**Background**
Molecular biology and teaching labs need a small personal centrifuge beside each worker, to throw droplets to the bottom of microtubes and to give short spins of up to a few minutes. It is a single-speed benchtop mini centrifuge with a fixed-angle rotor for eight tubes under a see-through lid.

**Goals**
- Eight capped 1.5 or 2 mL tubes: body 10.8 mm, rim 13 × 1.2 mm, length 40 mm.
- At least 1800 g at the tube tips, fully loaded.
- Run-up and stop within 10 s each.
- Shutting the lid starts the spin. Power is cut before the lid's front has risen 3 mm.
- One finger, with at most 8 N, frees the lid. The open lid stays up by itself.
- The rotor comes off for washing with a simple hand tool.

**Constraints**
- At most 150 mm wide, 175 mm deep and 125 mm high, shut; at most 1.0 kg.
- A 2 N backward nudge at the top of the open lid must not tip it.
- Tubes are paired by eye and may differ by 0.2 g; the machine must stay put.
- A tube that breaks loose stays inside the shut machine.
- A full load of spilt sample, 16 mL, must not reach the motor or the mains parts.
- 120 V, 50/60 Hz, through an IEC 60320 C14 inlet (cut-out 27.5 × 20 mm), with a mains switch. Electrical safety to IEC 61010-1.
- Use at 4 to 40 °C, cold rooms included. Wiped with water, mild detergent or 70% alcohol.
- 10,000 a year. A middle-priced product: cost matters, after safety.
- The maker assembles and tests laboratory instruments in-house. It buys from the trade's usual suppliers of machined, cast, sheet-metal, moulded and rubber parts, springs, fasteners, cable sets, electronics and catalogue components.

The designer's answer:

**Field, radius and speed**

The field sets the machine's width and its motor. A mains induction motor would be simple, but at 60 Hz it turns at 3600 rpm at most. Even with the tube tips at 75 mm, half the permitted width with no walls, that gives 377² × 0.075 / 9.81 = 1090 g. So I take a brushed 24 V motor, which also keeps mains voltage off the moving part.

Eight holes, 22.5 mm from the shaft, lie 17.2 mm apart, which leaves 4 mm between 13 mm rims. With the tubes 45° from the shaft, their tips reach 50 mm. At 6000 rpm that is 628² × 0.050 / 9.81 = 2010 g. Tubes at 30° would reach only 42 mm and 1690 g. At 60° they would reach 56 mm and widen the machine by some 12 mm for a field nobody asks for.

The motor runs at 7200 rpm unloaded and draws 0.96 A stalled. Its constant is 24 / 754 = 0.032 N m/A, so it stalls at 0.031 N m. A sixth of that, 5 mN m, is left at 6000 rpm to drive the air. I estimate that this balances the drag with eight tubes, and that the empty rotor runs at 6400 rpm.

A full tube weighs about 3 g, with its centre of mass near 36 mm: 0.003 × 628² × 0.036 = 43 N outward. At 45° that splits into 30 N along the tube, taken by its rim on a flat seat, and 30 N across it. The dish alone would hold the tube only at its neck, so a pair of ribs under the skirt carries it further down. I expect about 10 MPa in the ABS, which yields above 35. That leaves out fatigue and cracking under alcohol, so the peak stress has to be worked out and alcohol-wiped rotors cycled to a full life before release. The rotor is moulded round a knurled brass hub, gated at the centre for balance. An M3 set screw bears on the shaft's flat. The flat ends in a shoulder, so a slack screw still keeps the rotor down.

**A drive that floats**

A 0.2 g mismatch turns with 0.0002 × 628² × 0.036 = 2.8 N, a hundred times a second. Bolted rigidly, the motor would put all of that into a machine that weighs 7.6 N. Instead, motor, rotor and a conical carrier float together on three hollow silicone grommets. Each gives about 1.1 N/mm sideways. With 0.15 kg floating, √(3300 / 0.15) = 148 rad/s, or 1400 rpm. With tilting included I estimate two critical speeds, near 1300 and 3400 rpm, both passed during run-up. The posts have about 1.3 mm of room in the grommets, and the carrier's rim stands 2.5 mm above the floor.

**Lid, hook and switch**

A friction catch with a switch under the lid would be cheaper, but the lid could then sit ajar with the motor running. I use a hook and a sprung lifter. The lid's tongue passes a slot behind the button, pushes the hook aside and presses the lifter down. The hook then enters a window in the tongue. Its face lies over the latch's pivot, so the lid's pull does not turn it open.

The button's blade stands on the latch's arm. Its 2.4 mm stroke swings the hook about 15°, which moves the hook's face, 12 mm above the pivot, by 3 mm; it overlaps the tongue by 1.6 mm. The lifter then raises the latched lid by 4 mm, past the hook's face, so it cannot catch again. A cam on the lifter works a changeover microswitch: pressed, it feeds the motor; released, it puts a brake resistor across it. The switch slides 1 mm each way in slots, so each one can be set.

The lid turns on a 2 mm hardened stainless pin, gripped in its ears and free in the housing's block. Open at 100°, it rests on heels with its weight behind the pin. Its top is then 190 mm up, which makes tipping the case that sets the mass. A 4 mm steel plate in the base, 85 cm² × 0.4 cm × 7.85 = 0.27 kg, adds 2.6 N × 76 mm / 190 mm = 1.0 N to the push needed. The whole machine takes about 7.6 × 62 / 190 = 2.5 N; without the plate it would tip at 1.5 N.

**Spills and mains**

Sealing a floating shaft costs drag and parts, so I lead liquid away instead. A rubber umbrella on the shaft roofs the motor's bearing and drips outside a rim on the carrier. The carrier sheds the drips at 37.5 mm radius, outside a dam 4 mm high. Between dam and sloping well there is room for 18 mL. A second kerb guards the motor's hole.

A dripping cloth can also wet the base through the slot for the lid's tongue. A gutter moulded in the base therefore lies under the slot and the latch frame, 48 mm wide against the frame's 46 mm. Two 6 mm holes drain it through base and sole. Under 3 mm of water they pass about 0.6 × 57 mm² × 240 mm/s = 8 mL/s, more than a cloth drips. The steel plate ends behind the gutter, which costs 0.2 N of the push that tips the machine.

The C14 inlet and a bought rocker switch snap into a 2 mm panel on the base. A plug may push with 60 N, so two braces in the housing stand behind the panel's top. The supply board is to keep its mains parts on one wing, 6 mm from the low-voltage side, and no part of it lies under the motor. The steel plate is earthed.

**Making it**

At 10,000 a year moulds pay for every shaped plastic part. Housing, base, carrier and latch frame are ABS V0, because they enclose or carry the electrics. Rotor and button are plain ABS, latch and lifter acetal because they slide, and the lid is clear tinted polycarbonate for toughness. Walls are mostly about 2 mm, with draft on the pulls. Grommets, umbrella and studded sole are pressed rubber. The plate is blanked, then drilled and tapped, since its screw holes are finer than it is thick. The hub is turned, the pins are made from wire and the springs coiled. Motor, inlet, both switches and all screws are bought; one 2.9 × 9.5 tapping screw serves thirteen places.

Assembly starts with the housing. The grommets go in from below. The carrier, already holding motor and umbrella, drops in from above and is screwed from below through wide washers. Then come rotor and set screw. The button drops into the upturned housing, and the latch frame, complete with latch, lifter, springs and switch, is screwed over it. The lid goes in tilted, tongue first, and the pin follows. The base, with plate, sole, inlet, switch and board, is plugged in and closes the machine.

**Against the brief**

- Eight tubes: met, 11.0 mm holes.
- 1800 g: 2010 g at 6000 rpm; the loaded speed is to be tested.
- Run-up and stop in 10 s: to be tested.
- Start on shutting: met, as the cam holds the switch's lever at 3.5°, past its click at 5°. Power cut within 3 mm: about 2 mm as set; to be tested over the switch's scatter.
- Release at 8 N: estimated at 6 N, to be tested. Lid stays open: met, at 100°, some 30° past its balance.
- Rotor off by hand tool: met, with a 1.5 mm hex key under the skirt.
- Size: met, 132 × 156 × 112 mm, rocker included. Mass: met, 0.77 kg.
- 2 N nudge: met, about 2.5 N.
- 0.2 g mismatch, and holding a loose tube (3 g at 23 m/s, 0.8 J): to be tested.
- 16 mL spill: met for volume on a level bench, 18 mL. Sample flung at the lid's front, though, runs down outside the well's lip to the slot; the drip path needs the guard named below and is then to be tested.
- C14 inlet and mains switch: met, cut-out 27.5 × 20 mm. 120 V, 50/60 Hz: not shown, as the supply board is drawn bare and its 24 V supply has to be worked out. IEC 61010-1: not met until the second catch, reed switch and drip guard described below are in, then to be tested. Cleaning: to be tested once the drip guard is in, with a dripping cloth over the slot. Cold room: to be tested.
- Cost: not costed; parts, moulds and assembly have to be priced before release.

I accept some weak spots, but not a wet board, nor the two that could hurt someone. The hook does not wait for standstill, so a quick hand can open the lid on a braking rotor. A second catch must hold the risen lid, with the motor already cut, until a solenoid frees it at standstill; how it opens in a power cut has to be worked out. A thin tool pushed down the tongue's slot could press the lifter and start the motor. The motor must therefore also wait for a reed switch under the deck, closed by a magnet in the lid. Its circuit on the supply board, and a place clear of the motor's own field, have to be worked out. A push of about 2.5 N on the open lid tips the machine. Nothing is sealed, and water that creeps along the frame's arm to the lid switch misses the gutter. It falls on the earthed plate, in front of the board, or from the switch's tags, which overhang the board by 3 mm, onto its low-voltage side. This stays open until a drip guard covers the board's front edge. Strong solvents craze the lid, and the rotor cannot be autoclaved.

To the buyer: the model that follows does not yet have the second catch, the reed switch or the drip guard. All three must be built in and tested before the machine is released.

design.py (build123d, millimetres) builds the pieces and their assembly, and ends with product, the parts list, where each made piece names the folder of its shop programs. Its other words: bodies: what moves as one, the first standing still; joins: how the copies of a body hold; joints: a tree, each at 0 in the pose drawn; after: joints that move first; holds_by: the pair that keeps a setting, or hand, or load; stops: copies that meet at the end of a range; followers: pushed along until they touch; springs: their two ends; order: each copy with the way it comes from, and how far; show: about six seconds of the product at work; comes_out: pulls right out; along: threaded on before the wire is fixed; pushed: stays until it is moved on; yearly: how many are made in a year; spec: the ratings, loads, sizes and flows of such a product; turn: leaves its place by turning; harnesses: wires and cables with their ends, holds and runs, cut to length. Part 1 of 2:

FILE: design.py
"""Benchtop mini centrifuge for eight microtubes, 6000 rpm."""
from math import cos, dist, radians, sin, sqrt, tan

from build123d import *


WALL = 2
DRAFT = 0.7  # degrees, on tall walls and bosses
UP = (Align.CENTER, Align.CENTER, Align.MIN)
DOWN = (Align.CENTER, Align.CENTER, Align.MAX)

# Housing: the outline is given at its foot
FOOT_Z, STEP_Z, DECK_Z, STEP = 5, 30, 57, 0.4
BODY_R, BOW_R, FRONT_Y = 66, 81.2, -63
REAR_W, REAR_Y, REAR_R = 71, 73.6, 10
LEDGE_R, LEDGE_Y = 65.3, -40.6
LEDGE_TOP = [(-40, 69.5), (-62, 66), (-82, 59.7)]  # y, z
FLOOR_Z, FLOOR_R, LIP_Z, LIP_R = 50, 49, 60, 58
KERB_R, KERB_H, DAM_R, DAM_H, KERB_T = 16, 5, 32.4, 4, 1.4
BLOCK_W, BLOCK_D, BLOCK_Z = 40.5, 7, 63.5
WINDOW_X, WINDOW_L, WINDOW_W = 10.7, 13.8, 2.4
HINGE_Y, HINGE_Z, PIN_D, PIN_L, PIN_CHAMFER, PIN_PLAY = 69.5, 60, 2, 57, 0.3, 0.2
EAR_HOLE = PIN_D - 0.01  # a pin's knurl, drawn smooth, bites into it
SLOT_W = 20.5
BOSS_D, PILOT_D, PILOT_L, CLEAR_D = 6.2, 2.3, 11, 3.2
BASE_SCREWS = [(-56, -51, 54.5), (56, -51, 54.5), (-46, 35, 43), (46, 35, 43)]  # the ends of the bosses
FRAME_SCREWS = [(-18, -69.5, 50), (18, -69.5, 50)]
INLET_X, INLET_Z, ROCKER_X, ROCKER_Z, NOTCH_BEVEL = 11, 22, -14.5, 14.5, 0.6
BRACE_X, BRACE_Z, BRACE_T, BRACE_TIP, BRACE_PLAY = 8.5, 36.5, 1, 4, 0.3

# Lid
DOME_R, DOME_H, DOME_Z = 62.3, 49.3, 62.5
CROWN_D, CROWN_Z, CROWN_RIM, CROWN_DIP = 26.6, 112, 1.3, 0.4
SECTOR_RISE, SECTOR_R, SECTOR_ANGLE = 1.5, 19.5, 52
BRIM_R, BRIM_Y, BRIM_Z, BRIM_SLOPE = 64.8, -40, 69.2, 2.3
EAR_W, EAR_Z, KNUCKLE_R, HEEL_ANGLE = 67.6, 63.3, 2.8, 6
TAB_Y, TAB_Z, TAB_R = -64, 78, 11
TONGUE_W, TONGUE_Z = 16, 46
CATCH_W, CATCH_Z, CATCH_H = 8.5, 49.5, 4.5  # the tongue's window
LID_SWING, LID_TILT = 100, 10

# Rotor: its holes take 1.5 and 2 mL microtubes (body 10.8, rim 13)
PLACES, TUBE_HOLE, TUBE_ANGLE, ROTOR_TURN = 8, 11, 45, 7
ROTOR_Z = 71.8  # the end of the stem, from which the rotor's heights count
HOLE_R, HOLE_Z, DISH_Z, DISH_T = 22.5, 14.5, 7.2, 2.8
SKIRT_R, SKIRT_Z, SKIRT_TOP, BEAD_R, BEAD_Z, STEM_D = 45.5, 6.7, 18.7, 33.7, 22.2, 13
SEAT_D, SEAT_DEPTH, LEAD_IN = 13.4, 0.2, 0.5  # for a tube's rim
RIB_Y, RIB_T, RIB_Z, RIB_R, SKIRT_LAND = 2.2, 1.6, 5.2, 41, 2.6
HUB_D, HUB_L, HUB_BORE, HUB_CHAMFER, SET_Z, SET_HOLE = 10, 10, 3.2, 0.3, 2.7, 3.4
VENT_D = 2.5

# Motor and its cone
CONE_R, CONE_Z, CONE_TOP_R, CONE_TOP_Z = 37.5, 52.5, 21.7, 68  # the shaft collar forms the last 3 mm of its top
RECESS_R, RIM_T, RIM_Z, MOTOR_Z = 11, 1.1, 69.4, 65.4
MOTOR_D, MOTOR_L, MOTOR_BOSS_D, MOTOR_SCREW_X, MOTOR_TAB_X = 27.7, 37.8, 10, 8, 9
SHAFT_D, SHAFT_FLAT, FLAT_L = 3.175, 1.2, 3.6
COLLAR_D, COLLAR_H, COLLAR_T, COLLAR_BORE, COLLAR_HUB, COLLAR_Z = 28.5, 3.5, 1, 2.9, 6.5, 68
MOUNT_R, MOUNT_Z, POST_D, SHOULDER_D, SQUEEZE = 25, FLOOR_Z - WALL / 2, 6.2, 8, 0.3
GROMMET_D, GROMMET_H, GROMMET_HOLE, GROMMET_BORE, GROMMET_GRIP, GROMMET_T, GROMMET_LIP = 14, 18, 12, 9.1, 6.1, 0.8, 1.2
MOUNTS = [(MOUNT_R * cos(radians(a)), MOUNT_R * sin(radians(a))) for a in (0, 120, 240)]
WASHER_D, WASHER_T, LOCK_T = 15, 1, 0.4  # the washer is wider than the grommet's hole
POST_Z, SHOULDER_Z = MOUNT_Z - GROMMET_H / 2 + SQUEEZE, MOUNT_Z + GROMMET_H / 2 - SQUEEZE

# Button, latch, lifter and lid switch
BUTTON_Y, BUTTON_D, BUTTON_Z, BUTTON_FOOT_Z, STROKE = -72.6, 11, 68, 56, 2.4
LUG_W, LUG_H, LUG_SPAN, BLADE_W, BLADE_T, BLADE_PLAY = 3, 2, 14.4, 9.8, 1.6, 0.25
PIVOT_Y, PIVOT_Z, PIVOT_L, PIVOT_HEAD_D, PIVOT_HEAD_H = -63, 38, 16, 3.4, 0.8
LATCH_W, HOOK_PLAY, ARM_T, LATCH_SWING = 6, 0.5, 3, 19
LIFTER_X, LIFTER_W, LIFTER_D, LIFT, LIFTER_FOOT_Z = 5.3, 4, 6, 4.5, 30.5
FRAME_Z, FRAME_T, CHEEK_X, CHEEK_T, CHEEK_Z, FORK_T = 16.5, 3, (-3.2, 7.5), 2.6, 42, 3.6
SEAT_Z = FRAME_Z + FRAME_T
SPRING_D, LATCH_WIRE, LIFT_WIRE, SPIGOT_D = 4.2, 0.5, 0.4, 2.8
LATCH_SPRING_L, LIFT_SPRING_L = PIVOT_Z - ARM_T - SEAT_Z, LIFTER_FOOT_Z - SEAT_Z
SWITCH_X, SWITCH_Y, SWITCH_Z, SWITCH_T, SWITCH_PITCH = 7.6, -43, 33.5, 6.4, 9.5
SWITCH_TAGS, LEVER_AT = (-8, 0.8, 8), (-8.6, 7.6)
SWITCH_SLOT, SWITCH_SET = 2.2, 1  # the switch slides so far each way, and is clamped midway between its click and its stop
SWITCH_SCREWS = [SWITCH_Z - SWITCH_PITCH / 2, SWITCH_Z + SWITCH_PITCH / 2]
LEVER_L, ROLLER_D, ROLLER_RISE, LEVER_ANGLE = 16, 4.8, 3.4, 3.5  # the lever is free at 12.5 degrees, switches at 5 and stops at 2
CAM_Z, CAM_ANGLE = 40, 35
CAM_Y = SWITCH_Y - PIVOT_Y - LEVER_AT[1] - LEVER_L * sin(radians(LEVER_ANGLE)) - ROLLER_RISE * cos(radians(LEVER_ANGLE)) - ROLLER_D / 2

# Inside the bought rocker switch, with heights from the panel's face: a sprung plunger in the rocker tips a see-saw blade on the middle tab
ROCKER_AXLE_Z, ROCKER_R, ROCKER_H, ROCKER_TILT = 1, 8.3, 2, 10
SPADE_X, SPADE_W, SPADE_T, SPADE_Z, CHAMBER_Z, CHAMBER_W = 7, 4.8, 0.8, -20, -11, 11.3
SEESAW_Z, SEESAW_L, SEESAW_T, SEESAW_TILT, WING_X, WING_H, CONTACT_X = -10, 6, 0.5, 10, 2.7, 4, 5.2
SLEEVE_D, SLEEVE_L, PLUNGER_D, PLUNGER_STROKE, ROCKER_SPRING_L, ROCKER_WIRE = 3.8, 8.1, 2.4, 0.6, 5.5, 0.35
NOSE_RISE = SPADE_T / 2 + SEESAW_T + PLUNGER_D / 2
NOSE_REACH = ((ROCKER_AXLE_Z - SEESAW_Z) * cos(radians(SEESAW_TILT)) - NOSE_RISE) / cos(radians(ROCKER_TILT + SEESAW_TILT))

# Base, sole, ballast and board
STUD_H, STUD_PITCH, SOLE_T = 2.2, 10, 1.5
BASE_Z, BASE_T, BASE_GAP = STUD_H + SOLE_T, 2.5, 2.7
BALLAST_Z, BALLAST_T = BASE_Z + BASE_T, 4
BALLAST_OUTLINE = [(-45, -55.5, 6), (45, -55.5, 6), (45, 22, 6), (28, 44, 6), (-28, 44, 6), (-45, 22, 6)]  # x, y, radius; it ends behind the gutter
BALLAST_SCREWS, EARTH_AT = [(0, 30), (-28, -45), (28, -45)], (35, 26)
GUTTER_Y, GUTTER_W, GUTTER_L, GUTTER_H, GUTTER_T = -56, 51, 17.5, 7.5, 1.5
DRAINS, DRAIN_D = [(-15, -67), (15, -67)], 6  # between the sole's studs
PANEL_X, PANEL_Y, PANEL_W, PANEL_Z = -1.5, 70.2, 53, 39.5
BOARD_Z, BOARD_R, BOARD_T = 15.5, 3, 1.6
BOARD_OUTLINE = [(-57.5, -44.5), (-12, -44.5), (-12, -37), (55, -37), (55, -19), (-20, -19), (-20, 26.5), (-57.5, 26.5)]  # none of it lies under the motor
BOARD_HOLES = [(-53.6, 17), (-53.6, -38), (-16.5, -40), (51, -28)]
BOSS_AT, BOSS_HOLE = BOARD_HOLES[2], 8  # this boss passes through the ballast


def outline(inset, z, rear=True):
    """The housing's outline at its foot, drawn at height z."""
    with BuildSketch(Plane.XY.offset(z)) as plan:
        Circle(BOW_R - inset)
        with Locations((0, FRONT_Y + inset)):
            Rectangle(200, 50, align=(Align.CENTER, Align.MAX), mode=Mode.INTERSECT)
        Rectangle(2 * (BODY_R - inset), -FRONT_Y - inset, align=(Align.CENTER, Align.MAX))
        Circle(BODY_R - inset)
        fillet([v for v in plan.vertices() if abs(v.X) > BODY_R - inset - 0.1 and v.Y < -1], 1.5)
        if rear:
            with Locations((0, REAR_Y - max(inset - STEP, 0))):
                RectangleRounded(REAR_W - 2 * max(inset - STEP, 0), 40, REAR_R - inset, align=(Align.CENTER, Align.MAX))
    return plan.sketch


def housing_form(inset):
    """The housing as a solid; with an inset, the room inside it."""
    with BuildPart() as form:
        extrude(outline(STEP + inset, FOOT_Z), LEDGE_TOP[0][1], taper=DRAFT)
        with BuildSketch(Plane.YZ):
            with BuildLine():
                top = ThreePointArc(*[(y, z - inset) for y, z in LEDGE_TOP])
                Polyline(top @ 1, (-82, 90), (80, 90), (80, (top @ 0).Y), top @ 0)
            make_face()
        extrude(amount=70, both=True, mode=Mode.SUBTRACT)
        with BuildSketch(Plane.XY.offset(DECK_Z - inset)):
            Circle(LEDGE_R + inset)
            with Locations((0, LEDGE_Y - inset)):
                Rectangle(160, 130, align=(Align.CENTER, Align.MIN))
        extrude(amount=20, taper=-2, mode=Mode.SUBTRACT)
        if not inset:
            ledge = form.faces().filter_by(GeomType.CYLINDER).sort_by(Axis.Z)[-1]
            fillet(ledge.edges(), 0.7)
            with Locations((0, 0, DECK_Z)):  # lip round the well
                Cone(LIP_R + WALL + 0.1, LIP_R + WALL, LIP_Z - DECK_Z, align=UP)
        with BuildSketch(Plane.XZ):  # the well
            foot_r, foot_z, rise = FLOOR_R + 0.4 * inset, FLOOR_Z - inset, LIP_R - FLOOR_R + 0.6 * inset
            Polygon((0, foot_z), (foot_r, foot_z), (foot_r + rise, foot_z + rise), (foot_r + rise + 0.1, LIP_Z + 2), (0, LIP_Z + 2), align=None)
        revolve(mode=Mode.SUBTRACT)
    return form.part


def block_hollow():
    with BuildPart() as hollow:
        with BuildSketch(Plane.XY.offset(DECK_Z - WALL)), Locations((0, HINGE_Y)):
            Rectangle(BLOCK_W - 2 * WALL, BLOCK_D - 2 * WALL - 0.3)
        extrude(amount=WALL + 0.4, taper=2)
    return hollow.part


def notches():
    """Room in the rear wall for the flanges of inlet and rocker switch."""
    with BuildPart() as cut:
        with BuildSketch(Plane.XY.offset(FOOT_Z)) as inlet, Locations((INLET_X, REAR_Y)):
            Rectangle(25.2, 8)
        extrude(inlet.sketch, INLET_Z + 16 - FOOT_Z, taper=DRAFT)
        with BuildSketch(Plane.XY.offset(FOOT_Z)) as rocker, Locations((ROCKER_X, REAR_Y)):
            Rectangle(22, 8)
        extrude(rocker.sketch, ROCKER_Z + 8.5 - FOOT_Z, taper=DRAFT)
    return cut.part


def pilot(d, depth):
    """A drafted hole for a thread-forming screw."""
    return Solid.make_cone(d / 2 + depth / 200, d / 2 - depth / 200, depth)


def make_housing():
    with BuildPart() as braces:  # they stand behind the top of the base's rear panel and take the push of the mains plug
        heel, rise = PANEL_Y - WALL - BRACE_PLAY, DECK_Z - BRACE_Z
        with BuildSketch(Plane.XY.offset(BRACE_Z)), Locations((INLET_X - BRACE_X, heel), (INLET_X + BRACE_X, heel)):
            Rectangle(BRACE_T, BRACE_TIP + rise, align=(Align.CENTER, Align.MAX))
        extrude(amount=rise, taper=-0.55)
        with BuildSketch(Plane.YZ), Locations((heel, BRACE_Z)):
            Polygon((-BRACE_TIP, 0), (-0.6, 0), (0.6, 1.6), (0.6, rise), (-BRACE_TIP - rise, rise), align=None)
        extrude(amount=PANEL_W, mode=Mode.INTERSECT)
    with BuildPart() as inner:  # bosses and the button's guide
        with Locations(*BASE_SCREWS, *FRAME_SCREWS):
            Cone(BOSS_D / 2, BOSS_D / 2 + 0.25, 20, align=UP)
            add(pilot(PILOT_D, PILOT_L), mode=Mode.SUBTRACT)
        with BuildSketch(Plane.XY.offset(DECK_Z - WALL)), Locations((0, BUTTON_Y)):
            Circle(BUTTON_D / 2 + 1.8)
            Rectangle(LUG_SPAN + 3, LUG_W + 3)
        extrude(amount=12, taper=-DRAFT)
        add(braces.part)
        add(housing_form(WALL / 2), mode=Mode.INTERSECT)
    with BuildPart() as housing:
        add(housing_form(0))
        extrude(outline(0, FOOT_Z, rear=False), STEP_Z - FOOT_Z, taper=DRAFT)
        add(housing_form(WALL), mode=Mode.SUBTRACT)
        add(inner.part)
        with BuildSketch(Plane.XZ):  # a dam keeps a full load of spilt tubes off the grommets, and a kerb guards the motor's hole
            for r, h in ((DAM_R, DAM_H), (KERB_R, KERB_H)):
                Polygon((r, FLOOR_Z), (r + KERB_T, FLOOR_Z), (r + KERB_T - 0.2, FLOOR_Z + h), (r + 0.1, FLOOR_Z + h), align=None)
        revolve()
        with Locations((0, 0, FLOOR_Z - WALL)):
            Cone(KERB_R + 0.1, KERB_R, WALL, align=UP, mode=Mode.SUBTRACT)
            with Locations(*MOUNTS):
                Cylinder(GROMMET_HOLE / 2, WALL, align=UP, mode=Mode.SUBTRACT)
        with BuildPart() as block:
            rear = REAR_Y - (DECK_Z - FOOT_Z) * tan(radians(DRAFT))
            with BuildSketch(Plane.XY.offset(DECK_Z)), Locations((0, rear)):
                Rectangle(BLOCK_W, BLOCK_D, align=(Align.CENTER, Align.MAX))
            extrude(amount=BLOCK_Z - DECK_Z, taper=DRAFT)
            fillet(block.edges().filter_by_position(Axis.Z, DECK_Z + 1, BLOCK_Z + 1), 1.5)
        with BuildSketch(Plane.XY.offset(HINGE_Z)), Locations((-WINDOW_X, HINGE_Y), (WINDOW_X, HINGE_Y)):
            Rectangle(WINDOW_L, WINDOW_W)
        extrude(amount=6, taper=-DRAFT, mode=Mode.SUBTRACT)
        with Locations(Location((0, HINGE_Y, HINGE_Z), (0, 90, 0))):  # the bore and its windows are closed below, so spills run off over the deck
            Cylinder((PIN_D + PIN_PLAY) / 2, BLOCK_W + 2, mode=Mode.SUBTRACT)
        add(block_hollow(), mode=Mode.SUBTRACT)
        add(notches(), mode=Mode.SUBTRACT)
        back = housing.faces().filter_by(lambda f: f.normal_at().Y > 0.99 and f.center().Y > rear).sort_by(SortBy.AREA)[-1]
        chamfer([e for e in back.edges() if abs(e.center().X) < PANEL_W / 2 and FOOT_Z + 1 < e.center().Z < PANEL_Z], NOTCH_BEVEL)
        with BuildSketch(Plane.XY.offset(DECK_Z)):  # slot for the lid's tongue
            Circle(LEDGE_R - 0.2)
            with Locations((0, -LIP_R - WALL - 0.5)):
                Rectangle(SLOT_W, 10, align=(Align.CENTER, Align.MAX), mode=Mode.INTERSECT)
        extrude(amount=-WALL, mode=Mode.SUBTRACT)
        with Locations((0, BUTTON_Y, DECK_Z - WALL)):
            Cone(BUTTON_D / 2 + 0.3, BUTTON_D / 2 + 0.15, 12, align=UP, mode=Mode.SUBTRACT)
            Box(LUG_SPAN + 0.6, LUG_W + 0.5, BUTTON_FOOT_Z + LUG_H - DECK_Z + WALL, align=UP, mode=Mode.SUBTRACT)
    return housing.part


def dome(rise):
    """Half an ellipsoid on a short drafted foot."""
    r, h = DOME_R + rise, DOME_H + rise
    with BuildPart() as solid:
        with BuildSketch(Plane.YZ):
            with BuildLine():
                Spline([(r * cos(radians(a)), DOME_Z + h * sin(radians(a))) for a in range(0, 91, 10)], tangents=[(-0.02, 1), (-1, 0)])
                Polyline((0, DOME_Z + h), (0, DECK_Z), (r + 0.1, DECK_Z), (r, DOME_Z))
            make_face()
        revolve()
    return solid.part


def lid_form(inset):
    """Dome, raised front sector and brim as a solid; with an inset, the room inside them."""
    with BuildPart() as form:
        with BuildSketch(Plane.XY.offset(DECK_Z)):
            apex, reach = -inset / sin(radians(SECTOR_ANGLE)), 70 * tan(radians(SECTOR_ANGLE))
            Polygon((0, apex), (-reach, apex - 70), (reach, apex - 70), align=None)
            Circle(SECTOR_R + inset, mode=Mode.SUBTRACT)
        extrude(amount=60)
        add(dome(SECTOR_RISE - inset), mode=Mode.INTERSECT)
        add(dome(-inset))
        with BuildPart() as brim:
            with BuildSketch(Plane.XY.offset(DECK_Z)) as plan:
                Circle(BRIM_R - inset)
                Rectangle(2 * (BRIM_R - inset), 70, align=(Align.CENTER, Align.MAX))
                with Locations((0, BRIM_Y + inset)):
                    Rectangle(140, 40, align=(Align.CENTER, Align.MAX), mode=Mode.SUBTRACT)
                fillet(plan.vertices().group_by(Axis.Y)[0], 1.5)
            extrude(amount=20, taper=DRAFT)
            split(bisect_by=Plane.XY.offset(BRIM_Z - inset).rotated((-BRIM_SLOPE, 0, 0)), keep=Keep.BOTTOM)
            fillet(brim.faces().sort_by(Axis.Z)[-1].edges(), 1)
    return form.part


def ear_plan(inset):
    with BuildSketch(Plane.XY.offset(DECK_Z)) as plan:
        with Locations((0, HINGE_Y + KNUCKLE_R + 0.2 - inset)):
            RectangleRounded(EAR_W - 2 * inset, 40, REAR_R - inset, align=(Align.CENTER, Align.MAX))
    return plan.sketch


def make_lid():
    with BuildPart() as ears:
        extrude(ear_plan(0), EAR_Z - DECK_Z, taper=DRAFT)
        with BuildSketch(Plane.YZ):  # the heel behind the knuckle lies on the deck when the lid is open
            with Locations((HINGE_Y, HINGE_Z)):
                Circle(KNUCKLE_R)
                Rectangle(2 * KNUCKLE_R, 5, rotation=HEEL_ANGLE, align=(Align.CENTER, Align.MIN))
            with Locations((HINGE_Y, HINGE_Z - KNUCKLE_R)):
                Rectangle(40, 10, align=(Align.MAX, Align.MIN))
        extrude(amount=EAR_W, both=True, mode=Mode.INTERSECT)
        with BuildSketch(Plane.XY.offset(DECK_Z)):
            add(ear_plan(WALL).moved(Pos(Z=-DECK_Z)))
            with Locations((0, HINGE_Y - KNUCKLE_R)):
                Rectangle(EAR_W, 10, align=(Align.CENTER, Align.MIN), mode=Mode.SUBTRACT)
            with Locations((0, HINGE_Y - 6.5)):
                Rectangle(BLOCK_W + 5, 10, align=(Align.CENTER, Align.MIN), mode=Mode.SUBTRACT)
            with Locations((0, HINGE_Y)):
                Rectangle(BLOCK_W + 0.5, 20)
        extrude(amount=EAR_Z - WALL - DECK_Z, taper=DRAFT, mode=Mode.SUBTRACT)
        with Locations((0, HINGE_Y, DECK_Z)):
            Box(BLOCK_W + 0.5, BLOCK_D + 2, 10, align=UP, mode=Mode.SUBTRACT)
        with Locations(Location((0, HINGE_Y, HINGE_Z), (0, 90, 0))):
            Cylinder(EAR_HOLE / 2, EAR_W, mode=Mode.SUBTRACT)
        with Locations((1.5 - EAR_W / 2, 59.5, EAR_Z)):
            Box(2, 3.5, 0.8, align=UP)  # pad on the left ear
    with BuildPart() as tongue:
        with BuildSketch(Plane.XZ):
            r = DOME_R + SECTOR_RISE + 0.1
            Polygon((r, DECK_Z), (r - WALL, DECK_Z), (r - WALL + 0.1, TONGUE_Z), (r - 0.7, TONGUE_Z), (r - 0.1, TONGUE_Z + 1), align=None)
        revolve()
        with BuildSketch(Plane.XY.offset(DECK_Z)), Locations((0, -r)):
            Rectangle(TONGUE_W, 10)
        extrude(amount=TONGUE_Z - DECK_Z, taper=DRAFT, mode=Mode.INTERSECT)
        with Locations((0, -r, CATCH_Z)):
            Box(CATCH_W, 10, CATCH_H, align=UP, mode=Mode.SUBTRACT)
    with BuildPart() as lid:
        add([lid_form(0), ears.part])
        with Locations((0, 0, CROWN_Z)):
            Cylinder(CROWN_D / 2, 2, align=DOWN)
        fillet(lid.faces().sort_by(Axis.Z)[-1].edges(), 0.6)
        with Locations((0, 0, CROWN_Z)):
            Cone(CROWN_D / 2 - CROWN_RIM - CROWN_DIP, CROWN_D / 2 - CROWN_RIM, CROWN_DIP, align=DOWN, mode=Mode.SUBTRACT)
        with Locations((0, TAB_Y + TAB_R, TAB_Z)):
            Cylinder(TAB_R, WALL, align=UP)
        add(lid_form(WALL), mode=Mode.SUBTRACT)
        add(tongue.part)
    return lid.part


def make_hinge_pin():
    with BuildPart() as pin:
        Cylinder(PIN_D / 2, PIN_L)
        chamfer(pin.edges().filter_by(GeomType.CIRCLE), PIN_CHAMFER)
    return pin.part


def tube_places():
    """The mouth of each tube hole; z points out of it."""
    return [Rot(Z=i * 360 / PLACES) * Location((HOLE_R, 0, HOLE_Z), (0, -TUBE_ANGLE, 0)) for i in range(PLACES)]


def make_rotor():
    slope = radians(TUBE_ANGLE)
    dish = lambda z, depth=0: (HOLE_R + (z - HOLE_Z) / tan(slope) + depth / sin(slope), z)
    with BuildPart() as rib:  # at speed a tube leans on a pair of them, which reach to its centre of mass and stand clear of the hole's edge
        with BuildSketch(Plane.XY.offset(RIB_Z)), Locations((35, 0)):
            Rectangle(20, RIB_T)
        extrude(amount=15, taper=-0.55)
        with BuildSketch(Plane.XZ):
            Polygon((32, RIB_Z + 5.5), (RIB_R - 3.5, RIB_Z), (RIB_R, RIB_Z), (SKIRT_R - 1.6, SKIRT_Z + 1), (31, 19.5), align=None)
        extrude(amount=2, both=True, mode=Mode.INTERSECT)
    with BuildPart() as rotor:
        with BuildSketch(Plane.XZ.rotated((0, 0, 180 / PLACES))) as section:
            corners = [(0, HUB_L), (HUB_D / 2, HUB_L), (HUB_D / 2, 0), (STEM_D / 2 - 0.1, 0), (STEM_D / 2, DISH_Z - WALL), dish(DISH_Z - WALL, DISH_T),
                       dish(SKIRT_TOP - 0.7, DISH_T), (SKIRT_R - SKIRT_LAND, SKIRT_Z), (SKIRT_R, SKIRT_Z), (SKIRT_R - 0.05, SKIRT_Z + 1.5), (BEAD_R, SKIRT_TOP),
                       (BEAD_R - 0.05, BEAD_Z), dish(BEAD_Z), dish(DISH_Z), (STEM_D / 2, DISH_Z), (STEM_D / 2 - 0.1, HUB_L + WALL), (0, HUB_L + WALL)]
            Polygon(*corners, align=None)
            fillet(section.vertices().group_by(Axis.Y)[-1], 2)
            fillet([v for v in section.vertices() if any(dist((v.X, v.Y), corners[n]) < 0.01 for n in (4, 5, 6, 9, 10, 13, 14, 15))], 0.8)
        revolve()
        with PolarLocations(0, PLACES), Locations((0, -RIB_Y), (0, RIB_Y)):
            add(rib.part)
        with Locations(*tube_places()), Locations((0, 0, -SEAT_DEPTH)):
            Cone(SEAT_D / 2, SEAT_D / 2 + 1.5, 1.4, align=UP, mode=Mode.SUBTRACT)
            Cone(TUBE_HOLE / 2, TUBE_HOLE / 2 + LEAD_IN + 0.05, LEAD_IN, align=DOWN, mode=Mode.SUBTRACT)
            Cylinder(TUBE_HOLE / 2, 26, align=DOWN, mode=Mode.SUBTRACT)
        Cylinder(VENT_D / 2, BEAD_Z, align=UP, mode=Mode.SUBTRACT)
        with Locations(Location((0, 0, SET_Z), (0, 90, 0))):
            Cylinder(SET_HOLE / 2, STEM_D, align=UP, mode=Mode.SUBTRACT)
    return rotor.part


def make_hub():
    with BuildPart() as hub:
        Cylinder(HUB_D / 2, HUB_L, align=UP)
        Cylinder(HUB_BORE / 2, HUB_L, align=UP, mode=Mode.SUBTRACT)
        Cone(HUB_BORE / 2 + HUB_CHAMFER, HUB_BORE / 2, HUB_CHAMFER, align=UP, mode=Mode.SUBTRACT)
        with Locations(Location((0, 0, SET_Z), (0, 90, 0))):
            Cylinder(1.5, HUB_D, align=UP, mode=Mode.SUBTRACT)  # M3
    return hub.part


def make_collar():
    """An umbrella on the shaft: it roofs the motor's bearing and screws, and drips outside the cone's rim."""
    r, edge = COLLAR_D / 2, COLLAR_H - 0.4
    with BuildPart() as collar:
        with BuildSketch(Plane.XZ):
            Polygon((COLLAR_BORE / 2, 0), (COLLAR_HUB / 2, 0), (COLLAR_HUB / 2 + 0.1, edge - COLLAR_T), (r - COLLAR_T - 0.1, edge - COLLAR_T), (r - COLLAR_T, edge - 2 * COLLAR_T),
                    (r, edge - 2 * COLLAR_T), (r - 0.1, edge), (COLLAR_BORE / 2, COLLAR_H), align=None)
        revolve()
    return collar.part


def make_grommet():
    """A hollow barrel of 30 Shore A that grips its post at the ends only: 1.1 N/mm sideways and 3 N/mm along it.
    Loaded, the drive passes its two critical speeds near 1300 and 3400 rpm."""
    grip, bore, end, lip = GROMMET_GRIP / 2, GROMMET_BORE / 2, GROMMET_H / 2, WALL / 2 + GROMMET_LIP
    web = end - GROMMET_LIP
    with BuildPart() as grommet:
        with BuildSketch(Plane.XZ) as section:
            Polygon((bore, 0), (GROMMET_HOLE / 2, 0), (GROMMET_HOLE / 2, WALL / 2), (GROMMET_D / 2, WALL / 2), (GROMMET_D / 2, lip), (bore + GROMMET_T, lip), (bore + GROMMET_T, web),
                    (grip + GROMMET_T, web), (grip + GROMMET_T, end), (grip, end), (grip, web - GROMMET_T), (bore, web - GROMMET_T), align=None)
            fillet([v for v in section.vertices() if lip - 0.1 < v.Y < end - 0.1], 0.4)
        revolve()
        mirror(about=Plane.XY)
    return grommet.part


def cone_form(inset):
    """The motor cone as a solid; with an inset, the room inside it."""
    with BuildPart() as form:
        with BuildSketch(Plane.XZ) as section:
            seat, top, knee = MOTOR_Z + WALL - inset, CONE_TOP_Z - inset, CONE_Z + 3 - 0.4 * inset
            Polygon((0, CONE_Z), (CONE_R - inset, CONE_Z), (CONE_R - inset - 0.06, knee), (CONE_TOP_R - 0.4 * inset, top),
                    (RECESS_R + inset + 0.1, top + 0.5), (RECESS_R + inset, seat), (0, seat), align=None)
            fillet([v for v in section.vertices() if v.X > 16 and v.Y > CONE_Z + 1], 3 - inset)
        revolve()
    return form.part


def make_motor_cone():
    with BuildPart() as posts:  # they pass through the grommets, and their shoulders stand on them
        for z, d in ((POST_Z, POST_D), (SHOULDER_Z, SHOULDER_D)):
            with BuildSketch(Plane.XY.offset(z)), Locations(*MOUNTS):
                Circle(d / 2)
            extrude(amount=CONE_TOP_Z - z, taper=-0.55)
        with BuildSketch(Plane.XZ):
            Polygon((0, 0), (CONE_R - 1, 0), (CONE_R - 1, CONE_Z + 2.5), (CONE_TOP_R - 0.4, CONE_TOP_Z - 1), (0, CONE_TOP_Z - 1), align=None)
        revolve(mode=Mode.INTERSECT)
    with BuildPart() as cone:
        add(cone_form(0))
        add(cone_form(WALL), mode=Mode.SUBTRACT)
        add(posts.part)
        with BuildSketch(Plane.XZ):  # a rim round the motor's seat, under the collar
            Polygon((RECESS_R + 0.2, CONE_TOP_Z), (RECESS_R + RIM_T + 0.2, CONE_TOP_Z), (RECESS_R + RIM_T + 0.15, RIM_Z), (RECESS_R + 0.25, RIM_Z), align=None)
        revolve()
        with Locations(*[(x, y, POST_Z) for x, y in MOUNTS]):
            add(pilot(PILOT_D, SHOULDER_Z + 4 - POST_Z), mode=Mode.SUBTRACT)
        with Locations((0, 0, MOTOR_Z)):
            Cylinder(MOTOR_BOSS_D / 2 + 0.05, WALL, align=UP, mode=Mode.SUBTRACT)
            with Locations((0, -MOTOR_SCREW_X), (0, MOTOR_SCREW_X)):
                Cylinder(1.4, WALL, align=UP, mode=Mode.SUBTRACT)
    return cone.part


def make_button():
    with BuildPart() as button:
        with Locations((0, 0, BUTTON_FOOT_Z)):
            Cone(BUTTON_D / 2, BUTTON_D / 2 - 0.12, BUTTON_Z - BUTTON_FOOT_Z, align=UP)
            fillet(button.faces().sort_by(Axis.Z)[-1].edges(), 0.6)
            Box(LUG_SPAN, LUG_W, LUG_H, align=UP)
            Cone(BUTTON_D / 2 - 1.5, BUTTON_D / 2 - 1.62, BUTTON_Z - BUTTON_FOOT_Z - WALL, align=UP, mode=Mode.SUBTRACT)
        with BuildSketch(Plane.XY.offset(PIVOT_Z)):  # the blade presses the latch and runs in the frame's forks
            Rectangle(BLADE_W, BLADE_T)
        extrude(amount=BUTTON_Z - WALL - PIVOT_Z, taper=-0.55)
    return button.part


def make_latch():
    """About its pivot: the hook stands above it, the arm points forward."""
    hook, reach = CATCH_Z + HOOK_PLAY - PIVOT_Z, BUTTON_Y - PIVOT_Y
    with BuildPart() as latch:
        with BuildSketch(Plane.YZ) as side:
            Polygon((0, 0), (-1.5, 3.5), (-1.5, hook), (0.8, hook), (0.8, hook + 0.5), (-1.5, hook + 3.5), (-4, hook + 3.5),
                    (-4, 0), (reach - 2.4, 0), (reach - 2.4, -ARM_T), (0, -ARM_T), align=None)
            Circle(ARM_T)
            fillet([v for v in side.vertices() if abs(v.X + 4) < 0.01], 1)
        extrude(amount=LATCH_W / 2, both=True)
        with Locations(Rot(Y=90)):
            Cylinder(PIN_D / 2 + 0.1, LATCH_W, mode=Mode.SUBTRACT)
        with Locations((0, reach, -ARM_T)):
            Cone(SPIGOT_D / 2 - 0.3, SPIGOT_D / 2, 2, align=DOWN)
    return latch.part


def make_lifter():
    """The lid's tongue stands on its top; its cam presses the switch's roller and then dwells; the latch's pin runs in its slot."""
    side_y, overtravel = LIFTER_D / 2, 0.5
    ramp_z = CAM_Z - (CAM_Y - side_y) / tan(radians(CAM_ANGLE))
    with BuildPart() as lifter:
        with BuildSketch(Plane.YZ) as side:
            Polygon((-side_y, LIFTER_FOOT_Z), (side_y, LIFTER_FOOT_Z), (side_y, ramp_z), (CAM_Y, CAM_Z), (CAM_Y, TONGUE_Z), (-side_y, TONGUE_Z), align=None)
            fillet(side.vertices(), 0.5)
            with Locations((0, PIVOT_Z + (overtravel - LIFT + PIN_PLAY / 2) / 2)):
                SlotCenterToCenter(LIFT + overtravel - PIN_PLAY / 2, PIN_D + PIN_PLAY, rotation=90, mode=Mode.SUBTRACT)
        extrude(amount=LIFTER_W / 2, both=True)
        with Locations((0, 0, LIFTER_FOOT_Z)):
            Cylinder(SPIGOT_D / 2, LIFTER_FOOT_Z - FRAME_Z + LIFT, align=DOWN)
    return lifter.part


def towers(screws, foot):
    """Hollow posts that carry screws up to the housing's bosses: their outsides and their bores."""
    posts, bores = [], []
    for x, y, z in screws:
        flare = (z - foot) * tan(radians(0.55))
        posts.append(Pos(x, y, foot) * Solid.make_cone(4.7 + flare, 4.7, z - foot))
        bores.append(Pos(x, y, foot) * (Solid.make_cone(3.1 + flare, 3.1, z - foot - WALL) + Solid.make_cylinder(CLEAR_D / 2, z - foot)))
    return posts, bores


def switch_slots():
    with BuildPart() as slots:
        with BuildSketch(Plane.YZ.offset(CHEEK_X[1])), Locations(*[(SWITCH_Y, z) for z in SWITCH_SCREWS]):
            SlotCenterToCenter(2 * SWITCH_SET, SWITCH_SLOT)
        extrude(amount=CHEEK_T)
    return slots.part


def make_latch_frame():
    posts, bores = towers(FRAME_SCREWS, FRAME_Z)
    left, right = CHEEK_X
    with BuildPart() as frame:
        with BuildSketch(Plane.XY.offset(FRAME_Z)):
            with Locations((0, -67.75)):
                RectangleRounded(17, 16.5, 2)
            with Locations((0, FRAME_SCREWS[0][1])):
                Rectangle(2 * FRAME_SCREWS[1][0], 8)
        extrude(amount=FRAME_T)
        for x, t, y0, y1 in ((left - CHEEK_T, CHEEK_T, -67, -59.5), (right, CHEEK_T, -67, SWITCH_Y + 4.5),  # cheeks
                             (left - FORK_T, FORK_T, -76, -66), (-left, FORK_T, -76, -68)):  # forks
            with BuildSketch(Plane.XY.offset(FRAME_Z)), Locations((x, y0)):
                Rectangle(t, y1 - y0, align=Align.MIN)
            extrude(amount=CHEEK_Z - FRAME_Z, taper=0.55)
        with BuildSketch(Plane.XY.offset(PIVOT_Z - STROKE)), Locations((0, BUTTON_Y)):  # guides the button's blade and ends its stroke
            Rectangle(BLADE_W + BLADE_PLAY, BLADE_T + BLADE_PLAY)
        extrude(amount=10, taper=-0.55, mode=Mode.SUBTRACT)
        add(posts)
        add(bores, mode=Mode.SUBTRACT)
        with Locations((0, BUTTON_Y, SEAT_Z)):  # seats the spring, and leaves it room to bend with the arm
            Cone(SPIGOT_D / 2, SPIGOT_D / 2 - 0.2, 5, align=UP)
        with Locations((LIFTER_X, PIVOT_Y, FRAME_Z)):
            Cylinder(SPIGOT_D / 2 + 0.1, FRAME_T, align=UP, mode=Mode.SUBTRACT)
        with Locations(Location((0, PIVOT_Y, PIVOT_Z), (0, 90, 0))):
            Cylinder(EAR_HOLE / 2, 22, mode=Mode.SUBTRACT)
        add(switch_slots(), mode=Mode.SUBTRACT)
    return frame.part


def make_pivot_pin():
    with BuildPart() as pin:
        Cylinder(PIN_D / 2, PIVOT_L, align=DOWN)
        chamfer(pin.edges().sort_by(Axis.Z)[0], PIN_CHAMFER)
        Cylinder(PIVOT_HEAD_D / 2, PIVOT_HEAD_H, align=UP)
    return pin.part


def make_spring(length, wire, d=SPRING_D):
    with BuildPart() as spring:
        Cylinder(d / 2, length, align=UP)
        Cylinder(d / 2 - wire, length, align=UP, mode=Mode.SUBTRACT)
    return spring.part


def make_latch_spring():
    return make_spring(LATCH_SPRING_L, LATCH_WIRE)


def make_lift_spring():
    return make_spring(LIFT_SPRING_L, LIFT_WIRE)


def cut_outs():
    """For the IEC 60320 C14 inlet and the rocker switch."""
    with BuildPart() as cut:
        with Locations((INLET_X, PANEL_Y, INLET_Z)):
            Box(20, 5, 27.5)
        with Locations((ROCKER_X, PANEL_Y, ROCKER_Z)):
            Box(19.4, 5, 13)
    return cut.part


def make_base():
    posts, bores = towers(BASE_SCREWS, BASE_Z)
    with BuildPart() as base:
        extrude(outline(BASE_GAP, BASE_Z), 6, taper=1)
        extrude(outline(BASE_GAP + 1.8, BALLAST_Z), 6, taper=-1, mode=Mode.SUBTRACT)
        with Locations((PANEL_X, PANEL_Y, BALLAST_Z)):
            Box(PANEL_W, 10, 10, align=UP, mode=Mode.SUBTRACT)
        with BuildSketch(Plane.XY.offset(BALLAST_Z)), Locations((PANEL_X, PANEL_Y + 1)):  # rear panel with three ribs
            Rectangle(PANEL_W, WALL + 1, align=(Align.CENTER, Align.MAX))
            with GridLocations(PANEL_W / 2 - 1, 1, 3, 1):
                Rectangle(2, 10, align=(Align.CENTER, Align.MAX))
        extrude(amount=PANEL_Z - BALLAST_Z, taper=0.55)
        with Locations((INLET_X, PANEL_Y - WALL / 2, PANEL_Z)):  # full thickness under the inlet's upper snap
            Box(10, WALL, 5, align=DOWN)
        with Locations((PANEL_X, PANEL_Y, BALLAST_Z)):
            Box(PANEL_W, 5, 40, align=(Align.CENTER, Align.MIN, Align.MIN), mode=Mode.SUBTRACT)
        with Locations((PANEL_X - 1, PANEL_Y, BALLAST_Z)):  # backs the housing's strip between inlet and switch
            Box(1.8, 2, ROCKER_Z + 8.5 - BALLAST_Z, align=UP)
        with BuildSketch(Plane.XY.offset(BALLAST_Z)), Locations((0, GUTTER_Y)):  # gutter under the slot for the lid's tongue; the base's rim closes its front
            Rectangle(GUTTER_W, GUTTER_T, align=(Align.CENTER, Align.MAX))
            with GridLocations(GUTTER_W - GUTTER_T, 1, 2, 1):
                Rectangle(GUTTER_T, GUTTER_L, align=(Align.CENTER, Align.MAX))
        extrude(amount=GUTTER_H, taper=0.55)
        with Locations(*[(x, y, BASE_Z) for x, y in DRAINS]):
            Cylinder(DRAIN_D / 2, BASE_T, align=UP, mode=Mode.SUBTRACT)
        with Locations((*EARTH_AT, BALLAST_Z)):  # room for the earth screw's tip
            Cone(2.5, 2.6, 1.3, align=DOWN, mode=Mode.SUBTRACT)
        add(cut_outs(), mode=Mode.SUBTRACT)
        add(posts)
        add(bores, mode=Mode.SUBTRACT)
        with Locations(*[Location((x, y, BOARD_Z), (180, 0, 0)) for x, y in BOARD_HOLES]):
            Cone(BOSS_D / 2, BOSS_D / 2 + 0.15, BOARD_Z - BALLAST_Z, align=UP)
            add(pilot(PILOT_D, BOARD_Z - BALLAST_Z), mode=Mode.SUBTRACT)
        with Locations(*[Location((x, y, BASE_Z), (180, 0, 0)) for x, y in BALLAST_SCREWS]):
            CounterSinkHole(1.7, 3.4, BASE_T, 90)
    return base.part


def make_sole():
    plan = outline(BASE_GAP + 0.3, STUD_H)
    safe, holes = outline(BASE_GAP + 2.6, 0).face(), [screw[:2] for screw in BASE_SCREWS]
    grid = [(i * STUD_PITCH, (j - 0.2) * STUD_PITCH) for i in range(-6, 7) for j in range(-8, 8)]
    studs = [p for p in grid if safe.is_inside(p) and all(dist(p, hole) > 6.5 for hole in holes)]
    with BuildPart() as sole:
        extrude(plan, SOLE_T)
        with Locations(*studs):
            Cone(1.2, 2.1, STUD_H, align=UP)
        with Locations(*holes):
            Cylinder(3.8, 2 * BASE_Z, mode=Mode.SUBTRACT)
        with Locations(*DRAINS):
            Cylinder(DRAIN_D / 2 + 0.5, 2 * BASE_Z, mode=Mode.SUBTRACT)
    return sole.part


def make_ballast():
    with BuildPart() as plate:
        with BuildSketch() as plan:
            Polygon(*[p[:2] for p in BALLAST_OUTLINE], align=None)
            fillet(plan.vertices(), BALLAST_OUTLINE[0][2])
            with Locations(*BALLAST_SCREWS):
                Circle(1.5, mode=Mode.SUBTRACT)  # M3
            with Locations(EARTH_AT):
                Circle(2, mode=Mode.SUBTRACT)  # M4
            with Locations(BOSS_AT):
                Circle(BOSS_HOLE / 2, mode=Mode.SUBTRACT)
        extrude(amount=BALLAST_T)
    return plate.part


def make_supply_board():
    with BuildPart() as board:
        with BuildSketch() as plan:
            Polygon(*BOARD_OUTLINE, align=None)
            fillet(plan.vertices(), BOARD_R)
            with Locations(*BOARD_HOLES):
                Circle(CLEAR_D / 2, mode=Mode.SUBTRACT)
        extrude(amount=BOARD_T)
    return board.part


# Bought parts
def make_motor():
    with BuildPart() as motor:
        Cylinder(MOTOR_D / 2, MOTOR_L, align=DOWN)
        fillet(motor.edges().filter_by(GeomType.CIRCLE), 0.9)
        Cylinder(MOTOR_BOSS_D / 2, 2, align=UP)
        Cylinder(SHAFT_D / 2 + 0.02, 20, mode=Mode.SUBTRACT)
        with Locations((0, -MOTOR_SCREW_X), (0, MOTOR_SCREW_X)):
            Cylinder(1.25, 8, mode=Mode.SUBTRACT)  # M2.5
        with Locations((0, 0, -MOTOR_L)):
            Cylinder(MOTOR_BOSS_D / 2, 2.5, align=DOWN)
            with Locations((0, -MOTOR_TAB_X), (0, MOTOR_TAB_X)):
                Box(2.8, 0.4, 5, align=DOWN)
    return motor.part


def make_motor_shaft():
    length = ROTOR_Z + HUB_L - MOTOR_Z
    with BuildPart() as shaft:
        with Locations((0, 0, length)):
            Cylinder(SHAFT_D / 2, length + 9.9, align=DOWN)
            with Locations((SHAFT_FLAT + 1, 0, SET_Z - HUB_L)):  # the flat ends in a shoulder, under which a slack set screw still holds the rotor
                Box(2, 4, FLAT_L, mode=Mode.SUBTRACT)
    return shaft.part


INLET_PINS = {"L": (-7, -2), "N": (7, -2), "PE": (0, 2)}  # IEC 60320 C14


def make_inlet():
    with BuildPart() as inlet:
        with BuildSketch():
            RectangleRounded(31, 24, 2)
        extrude(amount=3)
        with BuildSketch():
            RectangleRounded(27.1, 19.6, 2.3)
        extrude(amount=-16)
        with BuildSketch(Plane.XY.offset(3)):
            Polygon((-12.3, -8.3), (12.3, -8.3), (12.3, 3.3), (7.3, 8.3), (-7.3, 8.3), (-12.3, 3.3), align=None)
        extrude(amount=-16.5, mode=Mode.SUBTRACT)
        with Locations(*[(x, y, -14) for x, y in INLET_PINS.values()]):
            Box(2, 4, 12.5, align=UP)
            Box(0.8, 6.3, 10, align=DOWN)
        with Locations((*INLET_PINS["PE"], -14)):  # earth makes first
            Box(2, 4, 15.5, align=UP)
        with BuildSketch(Plane.XZ):
            Polygon((13.25, -2.1), (13.25, -9), (14.75, -2.1), align=None)
            mirror(about=Plane.YZ)
        extrude(amount=4, both=True)
    return inlet.part

def make_power_switch():
    ledge = Rot(Y=ROCKER_TILT) * Pos(sqrt(ROCKER_R ** 2 - ROCKER_H ** 2), 0, -ROCKER_H)
    fulcrum = Pos(Z=SEESAW_Z)
    rest = fulcrum * Rot(Y=SEESAW_TILT) * Pos(X=WING_X)
    contact = fulcrum * Rot(Y=-SEESAW_TILT) * Pos(-CONTACT_X, 0, WING_H - SEESAW_T)
    with BuildPart() as housing:
        Box(21, 15, 2, align=UP)
        fillet(housing.edges().filter_by(Axis.Z), 1)
        chamfer(housing.faces().sort_by(Axis.Z)[-1].edges(), 0.5)
        Box(18.9, 12.7, 12.5, align=DOWN)
        with BuildSketch(Plane.XZ):
            Polygon((9.4, -1.3), (9.4, -8), (10.15, -2.9), align=None)
            mirror(about=Plane.YZ)
        extrude(amount=2.9, both=True)
        with Locations((0, 0, ROCKER_AXLE_Z + ledge.position.Z)):  # the rocker stops on a ledge at each end of the chamber
            Box(16.9, CHAMBER_W, 10, align=UP, mode=Mode.SUBTRACT)
        with Locations((0, 0, CHAMBER_Z)):
            Box(2 * SPADE_X, CHAMBER_W, 10, align=UP, mode=Mode.SUBTRACT)
        with Locations(Location((0, 0, ROCKER_AXLE_Z), (90, 0, 0))):
            Cylinder(0.65, 12.2, mode=Mode.SUBTRACT)
        with Locations((0, 0, SPADE_Z), (SPADE_X, 0, SPADE_Z)):
            Box(SPADE_T, SPADE_W, CHAMBER_Z - SPADE_Z, align=UP)
        with BuildSketch(Plane.XZ):  # the blade rocks on the middle tab's end, from a plastic rest onto the fixed contact
            for x, _, z in (fulcrum.position, rest.position, contact.position):
                with Locations((x, z)):
                    Rectangle(SPADE_T, z - CHAMBER_Z, align=(Align.CENTER, Align.MAX))
                    Circle(SPADE_T / 2)
        extrude(amount=SPADE_W / 2, both=True)
        with Locations(fulcrum), GridLocations(1, SPADE_W - SPADE_T, 1, 2):  # horns stand in the blade's notches
            Box(SPADE_T, SPADE_T, 1.6, align=UP)
        span = SPADE_X - contact.position.X
        with BuildSketch(Plane.XY.offset(CHAMBER_Z)), Locations((SPADE_X - span / 2, 0)):  # the outer tab runs round the blade to the fixed contact
            Rectangle(span + SPADE_T, CHAMBER_W / 2, align=(Align.CENTER, Align.MIN))
            Rectangle(span - SPADE_T, CHAMBER_W / 2 - SPADE_T, align=(Align.CENTER, Align.MIN), mode=Mode.SUBTRACT)
        extrude(amount=1.5)
    return housing.part


def make_rocker():
    with BuildPart() as rocker:
        with BuildSketch(Plane.XZ):
            Circle(ROCKER_R)
            Polygon((0, 1.3), (-ROCKER_R, 2.75), (-ROCKER_R, -ROCKER_H), (ROCKER_R, -ROCKER_H), (ROCKER_R, 2.75), align=None, mode=Mode.INTERSECT)
        extrude(amount=5.5, both=True)
        with Locations(Rot(X=90)):
            Cylinder(0.6, 12.1)
        Cylinder(SLEEVE_D / 2, SLEEVE_L, align=DOWN)  # the sleeve holds spring and plunger
        Cylinder(PLUNGER_D / 2 + 0.05, SLEEVE_L, align=DOWN, mode=Mode.SUBTRACT)
        with BuildSketch(Plane(Location((4.6, 0, 2.1), (0, -10, 0)))):  # on
            Rectangle(3.3, 0.6)
        with BuildSketch(Plane(Location((-4.6, 0, 2.1), (0, 10, 0)))):  # off
            Circle(1.7)
            Circle(1.2, mode=Mode.SUBTRACT)
        extrude(amount=0.2, both=True, mode=Mode.SUBTRACT)
    return rocker.part


def make_rocker_plunger():
    """About the rocker's axle; its round nose slides on the greased blade."""
    with BuildPart() as plunger:
        with Locations((0, 0, -NOSE_REACH)):
            Cylinder(PLUNGER_D / 2, NOSE_REACH - ROCKER_SPRING_L, align=UP)
            Sphere(PLUNGER_D / 2)
    return plunger.part


def make_rocker_spring():
    return make_spring(ROCKER_SPRING_L, ROCKER_WIRE, PLUNGER_D)


def make_contact_blade():
    """About its fulcrum. By its two wings the rocker's sleeve forces it over, should the contact stick."""
    back, arm = WING_X + SEESAW_T, WING_H - SEESAW_T
    with BuildPart() as blade:
        with BuildSketch(Plane.XZ), Locations((0, SPADE_T / 2)):
            Polygon((back, 0), (back, WING_H), (WING_X, WING_H), (WING_X, SEESAW_T), (-WING_X, SEESAW_T), (-WING_X, WING_H),
                    (-SEESAW_L, WING_H), (-SEESAW_L, arm), (-back, arm), (-back, 0), align=None)
        extrude(amount=SPADE_W / 2, both=True)
        with GridLocations(1, SPADE_W, 1, 2):
            Box(SPADE_T + 0.4, 2 * SPADE_T + 0.2, WING_H, mode=Mode.SUBTRACT)
    return blade.part


def make_lid_switch():
    with BuildPart() as case:
        with Locations((0, 2.2)):
            Box(19.8, 10.2, SWITCH_T, align=UP)
        chamfer(case.edges().filter_by(Axis.Z), 0.4)
        with Locations((-SWITCH_PITCH / 2, 0), (SWITCH_PITCH / 2, 0)):
            Cylinder(1.175, SWITCH_T, align=UP, mode=Mode.SUBTRACT)
        with Locations((*LEVER_AT, SWITCH_T / 2)):
            Cylinder(0.65, 3.8, mode=Mode.SUBTRACT)
        with Locations(*[(x, -6.1, SWITCH_T / 2) for x in SWITCH_TAGS]):
            Box(0.5, 6.4, 3.2)
    return case.part


def make_switch_lever():
    with BuildPart() as lever:
        Cylinder(0.6, 3.6)
        with Locations((LEVER_L / 2, 0)):
            Box(LEVER_L, 0.3, 3.6)
        with Locations(*[(LEVER_L, ROLLER_RISE / 2 + 0.3, z) for z in (-1.65, 1.65)]):
            Box(2, ROLLER_RISE + 0.9, 0.3)
        with Locations((LEVER_L, ROLLER_RISE)):
            Cylinder(ROLLER_D / 2, 3)
    return lever.part


def make_pan_screw(d, length, head_d, head_h, tip=0.0):
    with BuildPart() as screw:
        Cylinder(head_d / 2, head_h, align=UP)
        fillet(screw.edges().sort_by(Axis.Z)[-1], 0.45 * head_h)
        with Locations((0, 0, head_h)):
            Box(d, 0.2 * d, head_h, mode=Mode.SUBTRACT)
            Box(0.2 * d, d, head_h, mode=Mode.SUBTRACT)
        Cylinder(d / 2, length - tip, align=DOWN)
        if tip:
            with Locations((0, 0, -length)):
                Cone(0.1 * d, d / 2, tip, align=UP)
    return screw.part


def make_tapping_screw(d, length):
    return make_pan_screw(d, length, 1.9 * d, 0.83 * d, 0.8 * d)


def make_socket_screw(length, head_d=0.0):
    """M3: a set screw, or with a head a countersunk one."""
    with BuildPart() as screw:
        Cylinder(1.5, length, align=DOWN)
        chamfer(screw.edges().sort_by(Axis.Z)[0], 0.35)
        if head_d:
            Cone(1.5, head_d / 2, head_d / 2 - 1.5, align=DOWN)
        with BuildSketch():
            RegularPolygon(1 if head_d else 0.75, 6, major_radius=False)
        extrude(amount=-1.5, mode=Mode.SUBTRACT)
    return screw.part


def make_motor_screw():
    with BuildPart() as screw:
        Cylinder(2.35, 1.4, align=UP)
        fillet(screw.edges().sort_by(Axis.Z)[-1], 1.2)
        Cylinder(1.25, 5, align=DOWN)
        with BuildSketch(Plane.XY.offset(1.4)):
            RegularPolygon(0.75, 6, major_radius=False)
        extrude(amount=-1, mode=Mode.SUBTRACT)
    return screw.part


def make_washer(bore, d, t):
    with BuildPart() as washer:
        Cylinder(d / 2, t, align=UP)
        Cylinder(bore / 2, t, align=UP, mode=Mode.SUBTRACT)
    return washer.part


def make_lock_nut():
    with BuildPart() as nut:
        with BuildSketch():
            RegularPolygon(2, 6, major_radius=False)
        extrude(amount=1.6)
        Cylinder(1.9, 2.2, align=UP)
        Cylinder(1, 2.2, align=UP, mode=Mode.SUBTRACT)  # M2
    return nut.part


if __name__ == "__main__":
    turn, under = Rot(Z=ROTOR_TURN), lambda x, y, z: Location((x, y, z), (180, 0, 0))
    inlet_at = Plane((INLET_X, PANEL_Y, INLET_Z), x_dir=(0, 0, 1), z_dir=(0, 1, 0)).location
    rocker_at = Plane((ROCKER_X, PANEL_Y, ROCKER_Z), x_dir=(-1, 0, 0), z_dir=(0, 1, 0)).location
    rocker_off = rocker_at * Location((0, 0, ROCKER_AXLE_Z), (0, -ROCKER_TILT, 0))
    switch_at = Plane((SWITCH_X - SWITCH_T, SWITCH_Y, SWITCH_Z), x_dir=(0, 0, 1), z_dir=(1, 0, 0)).location
    cheek_draft = lambda z: (z - FRAME_Z) * tan(radians(0.55))
    nut_seats = [Location((CHEEK_X[1] + CHEEK_T - cheek_draft(z), SWITCH_Y, z), (0, 90, 0)) for z in SWITCH_SCREWS]
    grommet, washer, case_screw = make_grommet(), make_washer(3.2, WASHER_D, WASHER_T), make_tapping_screw(2.9, 9.5)
    switch_screw = make_pan_screw(2, 12, 4, 1.6)
    motor_screw, ballast_screw = make_motor_screw(), make_socket_screw(6, 6.72)
    assembly = Compound(children=[
        Location() * make_housing(),  # Housing-1
        Location() * make_lid(),  # Lid-1
        Location((0, HINGE_Y, HINGE_Z), (0, 90, 0)) * make_hinge_pin(),  # Hinge pin-1
        turn * Pos(Z=ROTOR_Z) * make_rotor(),  # Rotor-1
        turn * Pos(Z=ROTOR_Z) * make_hub(),  # Hub-1
        turn * Location((SHAFT_FLAT + 5, 0, ROTOR_Z + SET_Z), (0, 90, 0)) * make_socket_screw(5),  # Set screw-1
        Pos(Z=COLLAR_Z) * make_collar(),  # Shaft collar-1
        Location() * make_motor_cone(),  # Motor cone-1
        Pos(Z=MOTOR_Z) * make_motor(),  # Motor-1
        turn * Pos(Z=MOTOR_Z) * make_motor_shaft(),  # Motor shaft-1
        *[Pos(0, s * MOTOR_SCREW_X, MOTOR_Z + WALL) * make_washer(2.7, 5.5, LOCK_T) for s in (-1, 1)],  # Motor washer
        *[Pos(0, s * MOTOR_SCREW_X, MOTOR_Z + WALL + LOCK_T) * motor_screw for s in (-1, 1)],  # Motor screw
        *[Pos(x, y, MOUNT_Z) * grommet for x, y in MOUNTS],  # Grommet
        *[under(x, y, POST_Z) * washer for x, y in MOUNTS],  # Mount washer
        *[under(x, y, POST_Z - WASHER_T) * case_screw for x, y in MOUNTS],  # Mount screw
        Pos(Y=BUTTON_Y) * make_button(),  # Button-1
        Location() * make_latch_frame(),  # Latch frame-1
        Pos(0, PIVOT_Y, PIVOT_Z) * make_latch(),  # Latch-1
        Pos(LIFTER_X, PIVOT_Y) * make_lifter(),  # Lifter-1
        Location((CHEEK_X[0] - CHEEK_T + cheek_draft(PIVOT_Z), PIVOT_Y, PIVOT_Z), (0, -90, 0)) * make_pivot_pin(),  # Pivot pin-1
        Pos(0, BUTTON_Y, SEAT_Z) * make_latch_spring(),  # Latch spring-1
        Pos(LIFTER_X, PIVOT_Y, SEAT_Z) * make_lift_spring(),  # Lift spring-1
        switch_at * make_lid_switch(),  # Lid switch-1
        switch_at * Location((*LEVER_AT, SWITCH_T / 2), (0, 0, LEVER_ANGLE)) * make_switch_lever(),  # Switch lever-1
        *[switch_at * under(s * SWITCH_PITCH / 2, 0, 0) * switch_screw for s in (-1, 1)],  # Switch screw
        *[seat * make_washer(2.2, 5, 0.3) for seat in nut_seats],  # Switch washer
        *[seat * Pos(Z=0.3) * make_lock_nut() for seat in nut_seats],  # Switch nut
        *[under(x, y, z - WALL) * case_screw for x, y, z in BASE_SCREWS + FRAME_SCREWS],  # Case screw
        Location() * make_base(),  # Base-1
        Location() * make_sole(),  # Sole-1
        Pos(Z=BALLAST_Z) * make_ballast(),  # Ballast-1
        *[under(x, y, BASE_Z + 0.04) * ballast_screw for x, y in BALLAST_SCREWS],  # Ballast screw
        Pos(*EARTH_AT, BALLAST_Z + BALLAST_T) * make_washer(4.3, 8, 0.5),  # Earth washer-1
        Pos(*EARTH_AT, BALLAST_Z + BALLAST_T + 1.3) * make_pan_screw(4, 6, 8, 3.1),  # Earth screw-1
        Pos(Z=BOARD_Z) * make_supply_board(),  # Supply board-1
        *[Pos(x, y, BOARD_Z + BOARD_T) * case_screw for x, y in BOARD_HOLES],  # Board screw
        inlet_at * make_inlet(),  # Inlet-1
        rocker_at * make_power_switch(),  # Power switch-1
        rocker_off * make_rocker(),  # Rocker-1
